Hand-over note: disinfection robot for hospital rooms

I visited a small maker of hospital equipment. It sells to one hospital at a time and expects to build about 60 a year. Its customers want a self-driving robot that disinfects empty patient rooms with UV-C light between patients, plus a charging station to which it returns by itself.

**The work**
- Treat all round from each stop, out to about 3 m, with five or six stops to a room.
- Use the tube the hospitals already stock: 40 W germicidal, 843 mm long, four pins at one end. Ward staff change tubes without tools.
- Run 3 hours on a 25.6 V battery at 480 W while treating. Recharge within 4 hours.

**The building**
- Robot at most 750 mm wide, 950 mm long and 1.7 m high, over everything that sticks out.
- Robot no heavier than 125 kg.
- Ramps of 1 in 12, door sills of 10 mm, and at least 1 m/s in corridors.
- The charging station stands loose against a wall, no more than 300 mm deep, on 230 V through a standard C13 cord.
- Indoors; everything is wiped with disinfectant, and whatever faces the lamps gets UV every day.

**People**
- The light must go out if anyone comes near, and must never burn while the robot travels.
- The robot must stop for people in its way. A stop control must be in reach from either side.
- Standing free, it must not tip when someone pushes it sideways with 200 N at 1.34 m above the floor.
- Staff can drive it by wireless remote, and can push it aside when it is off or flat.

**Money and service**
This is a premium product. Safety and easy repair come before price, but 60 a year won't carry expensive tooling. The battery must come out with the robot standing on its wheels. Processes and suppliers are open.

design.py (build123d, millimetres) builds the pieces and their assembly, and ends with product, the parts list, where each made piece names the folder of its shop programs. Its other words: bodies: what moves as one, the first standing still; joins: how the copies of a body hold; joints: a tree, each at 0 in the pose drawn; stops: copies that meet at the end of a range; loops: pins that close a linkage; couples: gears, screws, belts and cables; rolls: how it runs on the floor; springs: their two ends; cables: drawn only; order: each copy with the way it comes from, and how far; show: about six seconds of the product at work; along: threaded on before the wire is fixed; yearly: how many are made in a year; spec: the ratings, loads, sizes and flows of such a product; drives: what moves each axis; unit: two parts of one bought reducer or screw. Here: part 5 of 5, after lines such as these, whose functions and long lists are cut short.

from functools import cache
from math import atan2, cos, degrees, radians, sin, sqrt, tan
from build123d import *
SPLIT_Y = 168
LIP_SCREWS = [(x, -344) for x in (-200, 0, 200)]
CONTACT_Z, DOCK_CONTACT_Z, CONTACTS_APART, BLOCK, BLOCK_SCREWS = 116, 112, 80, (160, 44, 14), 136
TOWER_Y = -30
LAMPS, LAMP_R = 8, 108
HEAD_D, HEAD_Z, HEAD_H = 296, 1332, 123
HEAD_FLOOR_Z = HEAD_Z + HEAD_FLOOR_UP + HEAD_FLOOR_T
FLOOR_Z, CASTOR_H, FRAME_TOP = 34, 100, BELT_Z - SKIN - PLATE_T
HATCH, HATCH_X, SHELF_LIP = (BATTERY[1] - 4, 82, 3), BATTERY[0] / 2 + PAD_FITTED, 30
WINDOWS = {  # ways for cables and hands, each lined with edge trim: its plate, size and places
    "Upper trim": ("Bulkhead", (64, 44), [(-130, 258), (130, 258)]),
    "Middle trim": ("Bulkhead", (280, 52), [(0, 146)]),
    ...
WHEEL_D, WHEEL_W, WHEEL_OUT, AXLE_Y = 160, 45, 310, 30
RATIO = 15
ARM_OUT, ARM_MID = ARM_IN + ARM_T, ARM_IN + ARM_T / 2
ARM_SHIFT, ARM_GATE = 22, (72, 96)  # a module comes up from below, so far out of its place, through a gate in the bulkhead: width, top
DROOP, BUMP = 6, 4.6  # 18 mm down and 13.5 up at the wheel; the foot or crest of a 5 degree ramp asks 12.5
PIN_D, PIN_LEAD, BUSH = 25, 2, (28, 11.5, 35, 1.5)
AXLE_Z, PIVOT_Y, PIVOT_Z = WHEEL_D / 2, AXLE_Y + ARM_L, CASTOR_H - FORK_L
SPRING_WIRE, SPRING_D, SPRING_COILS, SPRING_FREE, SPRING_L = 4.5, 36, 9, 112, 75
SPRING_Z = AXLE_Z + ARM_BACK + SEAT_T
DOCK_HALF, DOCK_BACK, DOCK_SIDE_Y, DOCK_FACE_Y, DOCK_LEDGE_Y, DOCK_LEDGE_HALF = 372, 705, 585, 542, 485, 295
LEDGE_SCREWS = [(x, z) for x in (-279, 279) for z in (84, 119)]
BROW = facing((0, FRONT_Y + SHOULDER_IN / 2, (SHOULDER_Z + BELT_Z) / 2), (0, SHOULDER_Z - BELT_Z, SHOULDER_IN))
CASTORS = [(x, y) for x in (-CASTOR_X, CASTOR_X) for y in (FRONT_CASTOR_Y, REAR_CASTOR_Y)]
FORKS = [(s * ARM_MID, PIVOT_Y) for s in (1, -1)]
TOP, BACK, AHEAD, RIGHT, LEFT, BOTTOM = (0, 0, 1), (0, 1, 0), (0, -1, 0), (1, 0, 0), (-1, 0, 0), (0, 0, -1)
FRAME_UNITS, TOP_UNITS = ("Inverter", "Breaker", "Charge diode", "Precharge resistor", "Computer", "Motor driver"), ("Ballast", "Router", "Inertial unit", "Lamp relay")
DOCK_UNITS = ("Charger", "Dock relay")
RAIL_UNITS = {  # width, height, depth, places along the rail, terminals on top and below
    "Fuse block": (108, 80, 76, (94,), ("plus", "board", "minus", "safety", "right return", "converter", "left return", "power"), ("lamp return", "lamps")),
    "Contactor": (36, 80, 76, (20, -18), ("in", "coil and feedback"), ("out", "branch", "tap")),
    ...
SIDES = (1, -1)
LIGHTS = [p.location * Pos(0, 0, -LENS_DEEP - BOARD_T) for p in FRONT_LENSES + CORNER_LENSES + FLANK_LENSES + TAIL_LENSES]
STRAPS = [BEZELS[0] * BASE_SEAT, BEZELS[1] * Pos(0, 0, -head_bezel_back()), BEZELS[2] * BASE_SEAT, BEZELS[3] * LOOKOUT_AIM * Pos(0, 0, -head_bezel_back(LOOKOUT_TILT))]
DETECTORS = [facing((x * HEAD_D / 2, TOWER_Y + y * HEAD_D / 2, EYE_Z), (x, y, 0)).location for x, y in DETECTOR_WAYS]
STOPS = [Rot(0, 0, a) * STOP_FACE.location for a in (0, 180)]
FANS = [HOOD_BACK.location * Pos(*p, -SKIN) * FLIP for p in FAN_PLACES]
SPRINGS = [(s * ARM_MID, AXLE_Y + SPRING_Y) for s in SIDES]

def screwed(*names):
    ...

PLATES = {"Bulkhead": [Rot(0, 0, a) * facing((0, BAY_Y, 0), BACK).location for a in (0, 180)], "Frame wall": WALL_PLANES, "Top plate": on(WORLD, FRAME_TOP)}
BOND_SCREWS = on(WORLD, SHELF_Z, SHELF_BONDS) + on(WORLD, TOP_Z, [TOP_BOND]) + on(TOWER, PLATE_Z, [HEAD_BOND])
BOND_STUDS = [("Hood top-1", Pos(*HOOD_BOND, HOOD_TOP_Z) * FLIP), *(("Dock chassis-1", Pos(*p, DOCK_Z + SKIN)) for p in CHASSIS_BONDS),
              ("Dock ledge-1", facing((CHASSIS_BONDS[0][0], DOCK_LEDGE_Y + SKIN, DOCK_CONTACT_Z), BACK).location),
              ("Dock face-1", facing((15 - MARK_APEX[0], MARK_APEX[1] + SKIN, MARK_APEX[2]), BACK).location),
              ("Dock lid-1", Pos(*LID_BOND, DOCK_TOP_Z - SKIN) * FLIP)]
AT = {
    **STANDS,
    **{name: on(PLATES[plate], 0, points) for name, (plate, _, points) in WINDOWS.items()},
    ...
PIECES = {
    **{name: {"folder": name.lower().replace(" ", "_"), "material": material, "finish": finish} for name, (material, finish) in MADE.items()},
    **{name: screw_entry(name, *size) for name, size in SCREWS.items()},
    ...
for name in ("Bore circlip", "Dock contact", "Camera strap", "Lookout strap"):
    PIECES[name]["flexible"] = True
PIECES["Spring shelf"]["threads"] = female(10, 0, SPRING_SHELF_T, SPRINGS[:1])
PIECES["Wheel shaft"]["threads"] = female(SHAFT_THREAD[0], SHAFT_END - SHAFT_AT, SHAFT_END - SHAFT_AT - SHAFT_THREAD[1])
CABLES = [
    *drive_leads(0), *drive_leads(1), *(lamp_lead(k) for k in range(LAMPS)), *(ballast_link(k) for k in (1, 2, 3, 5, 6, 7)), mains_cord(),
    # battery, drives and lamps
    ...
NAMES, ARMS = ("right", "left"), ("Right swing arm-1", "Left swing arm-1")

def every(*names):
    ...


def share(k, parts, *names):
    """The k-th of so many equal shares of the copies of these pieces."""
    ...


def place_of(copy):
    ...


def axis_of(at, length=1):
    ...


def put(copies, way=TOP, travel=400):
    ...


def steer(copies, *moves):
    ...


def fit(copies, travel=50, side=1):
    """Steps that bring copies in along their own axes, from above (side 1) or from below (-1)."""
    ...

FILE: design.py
def group(name, first, *steps):
    flat = [step for item in steps for step in (item if isinstance(item, list) else [item])]
    return {"group": name, "steps": [{"put": first if isinstance(first, list) else [first]}, *flat]}


def trims(plate, k=0):
    """The edge trim in the windows of one plate."""
    return [copy for name, (owner, *_) in WINDOWS.items() if owner == plate for copy in share(k, len(PLATES[plate]), name)]


def bond_steps(*numbers):
    return [*fit([f"Bond washer-{k + 1}" for k in numbers], 15), *fit([f"Bond screw-{k + 1}" for k in numbers], 15)]


def stud_steps(host):
    numbers = [k + 1 for k, (owner, _) in enumerate(BOND_STUDS) if owner == host]
    return [step for name, first in (("Bond stud", 0), ("Bond washer", len(BOND_SCREWS)), ("Bond nut", 0)) for step in fit([f"{name}-{first + k}" for k in numbers], 15)]


HOOD_NUTS = dict(zip(every("Hood front", "Hood rear", "Hood side"), (every("Hood nut")[a:b] for a, b in ((0, 3), (3, 6), (6, 8), (8, 10)))))


def hood_steps(panel, way):
    """The rear panel gets its fans on the bench, and comes in over the antenna and the release switch."""
    name, nuts = panel.lower(), fit(HOOD_NUTS[panel], 10)
    if way != BACK:
        return [group(name, panel, nuts), put(f"@{name}", way, 250)]
    fans = [put(share(k, 2, "Fan frame", "Fan rotor"), axis_of(at), 40) for k, at in enumerate(FANS)]
    return [group(name, panel, nuts, fans, fit(every("Fan screw")), fit(every("Fan nut"), 20)), steer(f"@{name}", (0, 60, 0), (0, 0, 30), (0, 190, 0))]


def drive_steps(k):
    own, side = lambda *names: share(k, 2, *names), NAMES[k]
    out, back = (SIDES[k], 0, 0), (-SIDES[k], 0, 0)
    inner, outer = own("Bearing inner ring"), own("Bearing outer ring")
    return [
        group(f"{side} motor", own("Motor case", "Motor stator", "Motor rotor"), put(own("Brake body", "Brake disc"), back, 60), fit(own("Brake screw")),
              put(own("Encoder body", "Encoder disc"), back, 30), fit(own("Encoder screw")), fit(own("Motor key"))),
        group(f"{side} gearbox", own("Gearbox case", "Gearbox input", "Gearbox output"), fit(own("Gearbox key")), put(own("Coupling")[0], out, 30)),
        # the coupling's hub is clamped on the bare shaft; the shaft then centres the inner spacer, and the outer bearing is pressed on by both its rings
        group(f"{side} shaft", own("Wheel shaft"), fit(own("Shaft key")), put(own("Coupling")[1], back, 30)),
        group(f"{side} hub", own("Bearing housing"), put([inner[0], outer[0]], out, 60), put(f"@{side} shaft", back, 110), put(own("Inner spacer"), out, 60), put(own("Outer spacer"), out, 60),
              put([inner[1], outer[1]], out, 60), put(own("Bore circlip"), out, 40), put(own("Wheel spacer"), out, 50), fit(own("Wheel key"))),
        group(f"{side} drive", ARMS[k], put(f"@{side} gearbox", back, 60), fit(own("Gearbox screw"), 60), put(own("Coupling spider"), out, 50),
              put(f"@{side} hub", out, 40), fit(own("Housing screw"), 100), put(own("Tyre", "Wheel centre"), out, 70), put(own("Wheel washer"), out, 20), fit(own("Wheel screw")),
              put(f"@{side} motor", back, 40), fit(own("Motor screw"), 130),
              put(own("Spring seat"), TOP, 100), put(own("Spring"), TOP, 100), put(own("Spring cap"), TOP, 30)),
        steer(f"@{side} drive", (SIDES[k] * ARM_SHIFT, 0, 0), (0, 0, -220)),
        group(f"{side} fork", own("Pivot fork"), *(steer(copy, axis_of(place_of(copy), 15), (0, 0, -50)) for copy in own("Pivot bush"))),
        put(f"@{side} fork", BACK, 160),
    ]


def adjuster_steps(k):
    name = f"{NAMES[k]} adjuster"
    return [group(name, share(k, 2, "Spring adjuster"), put(share(k, 2, "Adjuster nut"), BOTTOM, 40)), put(f"@{name}", TOP, 140)]


LENSES = every("Right front lens", "Left front lens", "Corner lens", "Side lens")


def light_steps(numbers):
    """Each lens gets its board on the bench, and is bonded into its window from behind."""
    return [step for k in numbers for step in (
        group(f"light {k + 1}", LENSES[k], fit([f"Light board-{k + 1}"], 10, -1), fit(share(k, len(LENSES), "Light screw"), 15)),
        put(f"@light {k + 1}", axis_of(LIGHTS[k], -1), 12))]


def camera_steps(k):
    bezel, strap, seat = ("Base bezel-1", "Head bezel-1", "Base bezel-2", "Lookout bezel-1")[k], every("Camera strap", "Lookout strap")[k], STRAPS[k]
    return [put(bezel, axis_of(seat), 60), put(share(k, 4, "Camera case", "Camera glass"), axis_of(seat), 50),
            steer(f"Camera plug-{k + 1}", axis_of(seat * Rot(0, 90, 0), 7), axis_of(seat, -30)), put(strap, axis_of(seat, -1), 40), *fit(share(k, 4, "Camera screw"), 20)]


def socket_steps(k, name, number=1):
    shell, insert = f"{name} socket-{number}", f"{name} insert-{number}"
    return [put([shell, insert], axis_of(place_of(shell)), 30), *fit(share(k, 4, "Socket screw"), 25)]


def skirt_steps(k):
    own, out = lambda *names: share(k, 2, *names), axis_of(STOPS[k])
    return [group(f"{NAMES[k]} skirt", own("Side skirt"), fit(own("Skirt stiffener"), 20, -1), put(own("Stop legend"), out, 10), put(own("Stop body", "Stop head"), out, 30),
                  fit(own("Stop nut"), 20), fit(own("Stop contacts"), 10, -1)),
            put(f"@{NAMES[k]} skirt", (SIDES[k], 0, 0), 120)]


def unit_screws(*names):
    owners = [name for name in FRAME_UNITS + TOP_UNITS for _ in screwed(name)]
    return [copy for copy, owner in zip(every("Unit screw"), owners) if owner in names]


def terminal_steps(k):
    """Pad or leaf, sleeve, lug, washer, spring washer and nut: the stack is all metal."""
    return [step for name in ("Contact lug", "Contact washer", "Contact spring", "Contact nut") for step in fit(share(k, 2, name), 25)]


def hatch_steps(k):
    return [group(f"{NAMES[k]} hatch", f"Battery hatch-{k + 1}", fit(share(k, 2, "Battery pad"), 20, -1)), put(f"@{NAMES[k]} hatch", (SIDES[k], 0, 0), 20), *fit(share(k, 2, "Hatch screw"), 120)]


CHASSIS_NUTS, LEDGE_NUTS = every("Dock nut")[:-len(LEDGE_SCREWS)], every("Dock nut")[-len(LEDGE_SCREWS):]
SKIRT_SCREWS = [copy for copy in every("Cover screw") if abs(place_of(copy).position.Y) < SPLIT_Y]
ORDER = [
    group("frame", "Floor plate-1", put(every("Frame wall"), TOP, 20), *(put(share(k, 2, "Spring shelf", "Stop shelf"), (s, 0, 0), 80) for k, s in enumerate(SIDES)),
          steer("Battery shelf-1", (0, 0, SHELF_LIP + 5), (500, 0, 0)),
          *(step for k, way in enumerate((BACK, AHEAD)) for step in (group(f"bulkhead {k + 1}", f"Bulkhead-{k + 1}", fit(share(k, 2, "Cleat nut"), 10)), put(f"@bulkhead {k + 1}", way, 20))),
          put("Rear shelf-1", BACK, 60), put("Front shelf-1", AHEAD, 60),
          put(every("Rear gusset"), BACK, 200), put(every("Front gusset"), AHEAD, 250)),
    {"put": ["@frame"]}, *(step for plate in ("Bulkhead", "Frame wall") for k in range(2) for step in fit(trims(plate, k), 10)),
    *(steer(copy, axis_of(place_of(copy), 25), (140 * SIDES[k % 2], 0, 0)) for k, copy in enumerate(every("Buffer"))),
    *drive_steps(0), *fit(every("Fork screw"), 200), *drive_steps(1), put("Pivot pin-1", RIGHT, 600), put(every("Cross pin"), BOTTOM, 60),
    # the left fork hangs on the pin and is centred on its arm with feelers; only then is it bolted, to 9.5 N m
    *fit(every("Fork bolt"), 200), *adjuster_steps(0), *adjuster_steps(1),
    put("Counterweight-1", BOTTOM, 120), *fit(every("Weight screw"), 200),
    *(put(share(k, 4, "Castor plate", "Castor fork", "Castor wheel"), BOTTOM, 120) for k in range(4)), *fit(every("Castor screw"), 110), *fit(every("Castor nut"), 20),
    put("Speaker-1"), *fit(every("Speaker screw"), 300),
    steer("Inverter-1", (0, -6, 0), (0, 0, 250)), put(every(*FRAME_UNITS[1:4])), *fit(unit_screws(*FRAME_UNITS[:4]), 260), *bond_steps(0, 1, 2, 3),
    steer("Computer-1", (0, -10, 0), (0, 0, 4), (0, -200, 0)), *fit(every("Motor driver"), 160), *fit(unit_screws("Computer", "Motor driver"), 160),
    group("rail", "Rail-1", *(put(copy, BACK, 20) for copy in every(*RAIL_UNITS))), put("@rail", BACK, 220), *fit(every("Rail screw"), 200),
    group("apron", "Rear apron-1", put("Scanner ledge-1", TOP, 20), put("Contact block-1", BACK, 20), fit(share(0, 2, "Block screw"), 20),
          fit(share(0, 2, "Contact sleeve"), 25, -1), fit(every("Charge pad")), terminal_steps(0)),
    put("@apron", BACK, 280), *fit(every("Apron screw")),
    group("top", "Top plate-1", fit(every("Column nut"), 10), fit(trims("Top plate"), 10), bond_steps(4), put(every("Post"), TOP, 20), fit(every("Post screw")), put(every("Scanner", "Scanner window"), BOTTOM, 20), fit(every("Scanner screw")),
          put(every(*TOP_UNITS), TOP, 130), fit(unit_screws(*TOP_UNITS), 130), fit(every("Standoff"), 130), put("Lamp board-1", TOP, 130), fit(every("Board screw"), 130)),
    put("@top", TOP, 200), *fit(every("Top plate screw"), 130),
    group("column", "Column foot-1", put("Column-1", TOP, 20), fit(every("Grommet"), 60)), put("@column", TOP, 130), *fit(every("Foot screw"), 130),
    group("front", "Front cover-1", fit(every("Panel nut") + every("Socket nut")[:12], 8), light_steps(range(6)), camera_steps(0), put(every("Power button", "Power button face"), BROW.z_dir, 40), fit(every("Power button nut"), 35),
          socket_steps(0, "Data"), socket_steps(1, "Pendant"), socket_steps(2, "Charge"), put("Front panel-1", AHEAD, 30), fit(every("Panel screw"))),
    put("@front", AHEAD, 250),
    group("rear", "Rear cover-1", put("Rear cap-1", TOP, 20), light_steps(range(6, 10)), camera_steps(2),
          fit(every("Release switch", "Antenna"), 30), fit(every("Release nut", "Antenna nut"), 20), fit(every("Release contacts"), 10, -1)),
    put("@rear", BACK, 280),
    *fit([copy for copy in every("Cover screw") if copy not in SKIRT_SCREWS]), *fit(every("Lip screw")[:len(LIP_SCREWS)], 130),
    group("plinth", "Plinth-1", put("Plinth ring-1", BOTTOM, 20), put("Column seal-1", BOTTOM, 80)),
    group("hood", "Hood top-1", stud_steps("Hood top-1"), put(every("Front deck", "Rear deck"), TOP, 20), {"put": every("Deck sealant"), "in_place": "poured"},
          put("@plinth", TOP, 20), fit(every("Plinth screw"), 130), fit(every("Lamp support"), 80), fit(every("Lamp spring")), fit(every("Lamp cushion"))),
    put("@hood", TOP, 1100), *fit(every("Hood screw"), 100),
    group("head floor", "Head floor-1", put("Column collar-1", TOP, 20)), put("@head floor", TOP, 60), *fit(every("Collar screw"), 120),
    *(put(share(k, LAMPS, "Lamp tube", "Lamp caps"), TOP, 920) for k in range(LAMPS)), *fit(every("Lamp socket"), 70),
    group("socket plate", "Socket plate-1", fit(every("Plate grommet"), 10), bond_steps(5)), put("@socket plate", TOP, 40), *fit(every("Plate screw")), put("Detector hub-1", TOP, 40), *fit(every("Hub screw")),
    # the leads are drawn through the column and plugged in at both ends while head and hood are open
    *fit(every("Lamp plug"), 20),
    group("drum", "Head drum-1", put("Head ring-1", BOTTOM, 30), camera_steps(1), camera_steps(3),
          *(put(share(k, 4, "Motion detector", "Detector lens"), axis_of(at), 40) for k, at in enumerate(DETECTORS)), fit(every("Detector nut"), 25)),
    put("@drum", TOP, 100), *(put(copy, BOTTOM, 50) for copy in every("Head screw")), put(every("Gamepad body", "Gamepad top", "Gamepad stick"), TOP, 30),
    *(step for panel, way in zip(HOOD_NUTS, (AHEAD, BACK, RIGHT, LEFT)) for step in hood_steps(panel, way)),
    *fit(every("Deck screw")), *fit(every("Lip screw")[len(LIP_SCREWS):], 130),
    *hatch_steps(1), put("Battery-1", RIGHT, 580), *hatch_steps(0), *fit(every("Battery plug", "Charge plug"), 100), *skirt_steps(0), *skirt_steps(1), *fit(SKIRT_SCREWS),
    group("dock", "Dock chassis-1", fit(CHASSIS_NUTS + every("Foot nut"), 15), stud_steps("Dock chassis-1"),
          *(step for k, s in enumerate(SIDES) for step in (
              group(f"dock {NAMES[k]}", f"Dock {NAMES[k]} side-1", put(f"Dock cleat-{k + 1}", (-s, 0, 0), 60), fit(LEDGE_NUTS[2 * k:2 * k + 2] + every("Socket nut")[12:] * k, 15)),
              put(f"@dock {NAMES[k]}", (s, 0, 0), 130))),
          fit(every("Dock foot"), 20), steer(every(*DOCK_UNITS), (0, 0, 5), (0, -30, 0), (0, 0, 260)), fit(every("Charger screw"), 130), fit(every("Meter", "Selector", "Mains inlet", "Earth screw")),
          fit(every("Selector nut"), 20), [steer(copy, (40, 0, 0), (0, -40, 0), (0, 0, 200)) for copy in every("Earth washer", "Earth nut")], fit(every("Selector contacts"), 10, -1), socket_steps(3, "Charge", 2),
          group("ledge", "Dock ledge-1", stud_steps("Dock ledge-1"), put("Dock block-1", AHEAD, 20), fit(share(1, 2, "Block screw"), 20), fit(every("Leaf buffer"), 25),
                fit(share(1, 2, "Contact sleeve"), 25, -1), fit(every("Leaf washer"), 20), fit(every("Dock contact"), 20), fit(every("Contact screw", "Leaf screw")), terminal_steps(1)),
          put("@ledge", AHEAD, 80), group("face", "Dock face-1", stud_steps("Dock face-1")), put("@face", AHEAD, 150),
          group("lid", "Dock lid-1", stud_steps("Dock lid-1"), fit(every("Dock pane"), 10, -1)), put("@lid", TOP, 50), fit(every("Dock screw"), 20), fit(every("Cord connector"))),
    put("@dock", BACK, 200), put("Mains plug-1", RIGHT, 300),
]


def joined(kind, *pairs):
    return [[a, b, kind] for a, b in pairs]


def each(first, second):
    """Copy by copy."""
    return zip(every(first), every(second))


JOINS = [
    # frame, MIG
    *joined("weld", *((copy, "Floor plate-1") for copy in every("Frame wall", "Bulkhead")), *((wall, plate) for wall in every("Frame wall") for plate in every("Bulkhead")),
            *each("Spring shelf", "Frame wall"), *each("Stop shelf", "Frame wall"), *(("Battery shelf-1", wall) for wall in every("Frame wall")),
            *((copy, "Bulkhead-1") for copy in every("Rear shelf", "Rear gusset", "Spring shelf")), *((copy, "Bulkhead-2") for copy in every("Front shelf", "Front gusset")),
            *((copy, "Rear shelf-1") for copy in every("Rear gusset")), *((copy, "Front shelf-1") for copy in every("Front gusset"))),
    # covers, tower and dock, TIG
    *joined("weld", ("Rear cap-1", "Rear cover-1"), ("Scanner ledge-1", "Rear apron-1"), *each("Skirt stiffener", "Side skirt"),
            ("Plinth ring-1", "Plinth-1"), ("Column-1", "Column foot-1"), ("Column collar-1", "Head floor-1"), ("Head ring-1", "Head drum-1"),
            *((f"Dock {side} side-1", copy) for k, side in enumerate(NAMES) for copy in ("Dock chassis-1", f"Dock cleat-{k + 1}"))),

    # earth studs, by capacitor discharge
    *joined("weld", *((copy, host) for copy, (host, _) in zip(every("Bond stud"), BOND_STUDS))),
    *joined("glue", *each("Battery pad", "Battery hatch"), ("Dock pane-1", "Dock lid-1"), ("Column seal-1", "Plinth-1"),
            *((copy, deck) for copy in every("Deck sealant") for deck in every("Front deck", "Rear deck")), *((copy, "Front cover-1" if k < 6 else "Rear cover-1") for k, copy in enumerate(LENSES))),
    # bushes, cross pins, bearings and sleeves are pressed; the nuts are clinched, and hold by the metal that flows into their undercut
    *joined("press", *((copy, f"Pivot fork-{k // 2 + 1}") for k, copy in enumerate(every("Pivot bush"))), *zip(every("Cross pin"), ARMS), ("Cross pin-1", "Pivot pin-1"),
            *((copy, every("Contact block", "Dock block")[k // 2]) for k, copy in enumerate(every("Contact sleeve"))),
            *((copy, f"Wheel shaft-{k // 2 + 1}") for k, copy in enumerate(every("Bearing inner ring"))),
            *((copy, f"Bulkhead-{k // 4 + 1}") for k, copy in enumerate(every("Cleat nut"))), *((copy, "Top plate-1") for copy in every("Column nut")),
            *((copy, "Front cover-1") for copy in every("Panel nut") + every("Socket nut")[:12]), *((copy, "Dock left side-1") for copy in every("Socket nut")[12:]),
            *((copy, panel) for panel, nuts in HOOD_NUTS.items() for copy in nuts),
            *((copy, "Dock chassis-1") for copy in CHASSIS_NUTS + every("Foot nut")), *((copy, f"Dock {NAMES[k // 2]} side-1") for k, copy in enumerate(LEDGE_NUTS))),
    *joined("press", *each("Brake disc", "Motor rotor"), *each("Encoder disc", "Motor rotor")),  # each hub is driven by the flat and fixed by a set screw of its own
    *joined("press", ("Cord connector-1", "Mains inlet-1"), ("Battery plug-1", "Battery-1"), ("Charge plug-1", "Battery-1"), *each("Lamp plug", "Lamp socket")),  # plugged in by hand and held by their spring contacts
    *joined("snap", *((copy, "Rail-1") for copy in every(*RAIL_UNITS)), *each("Stop contacts", "Stop body"), *each("Selector contacts", "Selector"), *each("Release contacts", "Release switch"),
            *((copy, f"{plate}-{k + 1}") for plate in PLATES for k in range(len(PLATES[plate])) for copy in trims(plate, k)), ("Plate grommet-1", "Socket plate-1"),
            *((copy, "Column-1") for copy in every("Grommet")), ("Meter-1", "Dock right side-1"), ("Meter-2", "Dock left side-1"), ("Mains inlet-1", "Dock right side-1")),
    ["Gamepad body-1", "Head drum-1", "rests"],  # the operator lays it there while the robot stands
]

BODIES, JOINTS = {"frame": ["Floor plate-1"]}, []
for k, (s, side) in enumerate(zip(SIDES, NAMES)):
    axle = {"type": "hinge", "on": f"{side} arm", "at": [s * ARM_MID, AXLE_Y, AXLE_Z], "axis": RIGHT}
    BODIES[f"{side} arm"] = [ARMS[k]] + share(k, 2, "Cross pin", "Gearbox case", "Gearbox screw", "Motor case", "Motor stator", "Motor screw", "Brake body", "Brake screw", "Encoder body",
                                              "Encoder screw", "Bearing housing", "Housing screw", "Bearing outer ring", "Outer spacer", "Bore circlip", "Spring seat")
    BODIES[f"{side} wheel"] = share(k, 2, "Wheel shaft", "Gearbox output", "Gearbox key", "Shaft key", "Coupling", "Coupling spider", "Bearing inner ring", "Inner spacer", "Wheel spacer", "Wheel key", "Tyre",
                                    "Wheel centre", "Wheel washer", "Wheel screw")
    BODIES[f"{side} rotor"] = share(k, 2, "Motor rotor", "Motor key", "Gearbox input", "Brake disc", "Encoder disc")
    BODIES[f"{side} stop"] = share(k, 2, "Stop head")
    JOINTS += [
        {"name": f"{side} suspension", "type": "hinge", "on": "frame", "moves": f"{side} arm", "at": [s * ARM_MID, PIVOT_Y, PIVOT_Z], "axis": LEFT, "range": [-DROOP, BUMP]},
        {"name": f"{side} wheel", "moves": f"{side} wheel", **axle},
        {"name": f"{side} rotor", "moves": f"{side} rotor", **axle},
        {"name": f"{side} stop", "type": "slide", "on": "frame", "moves": f"{side} stop", "at": list(STOPS[k].position), "axis": axis_of(STOPS[k], -1), "range": [0, 5],
         "holds_by": share(k, 2, "Stop head", "Stop body")},
    ]
BODIES["right arm"].append("Pivot pin-1")
for k, (x, y) in enumerate(CASTORS):
    fork, wheel = f"castor fork {k + 1}", f"castor wheel {k + 1}"
    BODIES[fork], BODIES[wheel] = share(k, 4, "Castor fork"), share(k, 4, "Castor wheel")
    JOINTS += [{"name": fork, "type": "hinge", "on": "frame", "moves": fork, "at": [x, y, CASTOR_H], "axis": TOP},
               {"name": wheel, "type": "hinge", "on": fork, "moves": wheel, "at": list(AT["Castor wheel"][k].position), "axis": RIGHT}]

DOCK = [*every("Dock chassis", "Dock right side", "Dock left side", "Dock cleat", "Dock face", "Dock ledge", "Dock lid", "Dock nut", "Foot nut", "Dock foot", "Dock screw", "Earth screw", "Earth washer", "Earth nut", "Charger",
               "Charger screw", "Meter", "Selector", "Selector nut", "Selector contacts", "Mains inlet", "Cord connector", "Mains plug", "Dock block", "Dock contact", "Contact screw",
               "Leaf screw", "Leaf washer", "Leaf buffer", "Dock pane", "Dock relay"),
        *share(1, 2, "Block screw", "Contact sleeve", "Contact lug", "Contact washer", "Contact spring", "Contact nut", "Charge socket", "Charge insert"), *share(3, 4, "Socket screw", "Socket nut"),
        *every("Bond stud")[1:], *every("Bond nut")[1:], *every("Bond washer")[len(BOND_SCREWS) + 1:]]
TRIP, BACK_OFF, CREEP, SILL_SWING = 900, 300, 150, 3.4
BODIES["dock"] = DOCK
JOINTS.append({"name": "dock", "type": "slide", "on": "frame", "moves": "dock", "at": [0, DOCK_LEDGE_Y, CONTACT_Z], "axis": BACK, "range": [0, TRIP], "loose": True})


def swivel(angle):
    return {f"castor fork {k + 1}": angle for k in range(len(CASTORS))}


def swing(angle):
    return {f"{side} suspension": angle for side in NAMES}


def travel_to(gap, seconds, joints=()):
    return {"move": {"roll": -gap, "dock": gap, **dict(joints)}, "seconds": seconds, "steady": True}


TREAT = [{"light": False, "seconds": 0.3}, {"light": True, "seconds": 1}, {"light": False, "seconds": 0.2}]

product = {
    "name": "UV-C disinfection mobile robot with charging dock",
    "yearly": 60,
    "pieces": PIECES,
    "bodies": BODIES,
    "joins": JOINS,
    "joints": JOINTS,
    # a wheel droops below 0 only where the floor falls away
    "stops": [{"joint": f"{side} suspension", "at": angle, "between": [ARMS[k], f"Buffer-{k + first}"]} for k, side in enumerate(NAMES) for angle, first in ((-DROOP, 1), (BUMP, 3))],
    "couples": [{"follows": f"{side} rotor", "drive": f"{side} wheel", "ratio": RATIO, "between": share(k, 2, "Gearbox input", "Gearbox output"), "unit": True} for k, side in enumerate(NAMES)],
    # the left arm's cross pin ties it to the pivot pin, and so to the right arm
    "loops": [{"between": ["left arm", "right arm"], "at": [*FORKS[1], PIVOT_Z - PIN_D / 2], "axis": TOP}],
    "springs": [{"copy": f"Spring-{k + 1}", "from": [f"{side} arm", [*SPRINGS[k], SPRING_Z]], "to": ["frame", [*SPRINGS[k], SPRING_Z + SPRING_L]]} for k, side in enumerate(NAMES)],
    # 0.64 N m rated and 1.9 N m peak at 3000 r/min, through 15:1 at 90 %
    "drives": [{"joint": f"{side} wheel", "by": share(k, 2, "Motor stator", "Motor rotor"), "rated": 8.5, "peak": 25, "speed": 1200, "brake": True} for k, side in enumerate(NAMES)],
    "rolls": {"along": [0, 1, 0], "wheels": [*([f"{side} wheel", f"Tyre-{k + 1}"] for k, side in enumerate(NAMES)), *([f"castor wheel {k}", f"Castor wheel-{k}"] for k in range(1, 5))]},
    # Rails and what they feed. Battery, drive and inverter leads are single cores of 10 mm2, red and black; all other cables carry their own return.
    # battery, 25.6 V, 42 A rated, 80 A peak: plug, breaker, fuse block
    # charging, 29 V, 20 A: pads (plus on the right) and socket each pass a diode that leaves them dead, and go by the charge plug to the pack's charge port.
    #   That port lies on the cells' side of the main switch and feeds no load, so a robot that is off or flat is sensed, woken and charged
    # on and off: the power button works the pack's own main switch, which precharges the bus as it closes; held for two seconds it shuts the computer down and takes every rail off.
    #   The breaker is for service. Over CAN the pack gives the computer its charge left and its current, which shows that it is docked
    # drives, 25.6 V, 22 A rated, 60 A peak: contactors 1 and 2 in series, then a servo driver a side, with leads to its motor, brake (24 V, 0.4 A) and encoder (5 V).
    #   Contactor 1 closes first and charges the drivers through the resistor across contactor 2, at 2.6 A; contactor 2 follows 0.3 s later
    # brake release, 25.6 V, 0.8 A: the pack's reserve output, live when the robot is off or flat, runs through the third contact of each stop button to the release button,
    #   which frees both brakes only while it is held, and holds the safety controller in its stop. Letting go, or either stop button, brings the brakes back.
    #   With no pack at all, the spring adjusters are backed off, which unloads the tyres
    # lamps, 25.6 V, 16 A: a fuse of their own, the inverter, then 230 V 1.6 A through lamp relays 1 and 2 in series, eight ballasts, and a four-core lead up the column to each socket
    # safety, 25.6 V, 1.3 A: the safety controller holds both contactors and both lamp relays, each from an output of its own, and reads back each one's guided contact before every start.
    #   A room is treated from five or six spots, and the robot travels between them with its lamps out: the lamp relays close only after the encoders have shown standstill,
    #   and the detectors no motion, for 10 s; a wheel that turns opens them. The detectors' fields meet within 0.45 m of the column, from the floor to the head's height.
    #   They lie in series in two test-pulsed channels: while the lamps burn, motion, a pulled plug, a broken core, a short or a lost supply drops both lamp relays until a reset.
    #   Stop buttons, scanner, pendant, release switch and the charge socket's pilot contact drop the lamp relays and ramp the drives down at 1.5 m/s2, which keeps the frame level;
    #   safe torque off, brakes and contactors follow.
    #   Each drive lead carries the driver's logic supply, safe torque off, the torque limit and the encoder's signals.
    #   The robot travels scanner first; the two cameras of that end see the floor, drops and all that overhangs, and the computer stops for them through the safety controller.
    #   It backs only 300 mm, off the dock. Backing or turning on the spot, watched by the other two cameras, more than 0.15 m/s or 4 N m at a wheel trips the stop:
    #   it then pushes with 100 N, and a corner sweeps at 0.26 m/s with 58 N
    # logic, 12 V, 4.2 A: the converter feeds the computer and the router, whose antenna stands outside the covers; the computer's ports feed the four cameras, the inertial unit, the speaker and the drivers' bus
    # lamp board, 25.6 V, 0.5 A: on the computer's RS-485 line, it switches both chains of light boards and both fans
    # dock, 230 V, 3 A: fused inlet, selector, charger; 29 V, 20 A through the dock relay and its fuse to either the contacts or the socket:
    #   a plug in the socket closes the pilot contact, and the relay, on the charger's 12 V, takes both contacts off the charger
    # earth: in the dock from the inlet to the chassis, and on to charger, ledge, face and lid; in the robot from the frame to inverter, top plate, hood and head
    "cables": CABLES,
    "order": ORDER,
    "show": [
        travel_to(BACK_OFF / 5, BACK_OFF / 5 / CREEP, swivel(180)), travel_to(BACK_OFF, BACK_OFF * 4 / 5 / CREEP), *TREAT,
        travel_to(BACK_OFF * 4 / 5, 0.3, swivel(0)), travel_to(BACK_OFF * 3 / 5, 0.25, swing(SILL_SWING)), travel_to(BACK_OFF * 2 / 5, 0.25, swing(0)), *TREAT,
        travel_to(0, BACK_OFF * 2 / 5 / CREEP),
    ],
    # the mass is an estimate: 108 kg for the robot with its counterweight, and 12 kg for its dock
    "spec": {"grams": 120000, "volts": 25.6, "watts": 480, "run_hours": 3,
             "loads": [{"on": "Head drum-1", "newtons": 200, "way": RIGHT, "at": [-HEAD_D / 2, TOWER_Y, HEAD_FLOOR_Z]}]},
}
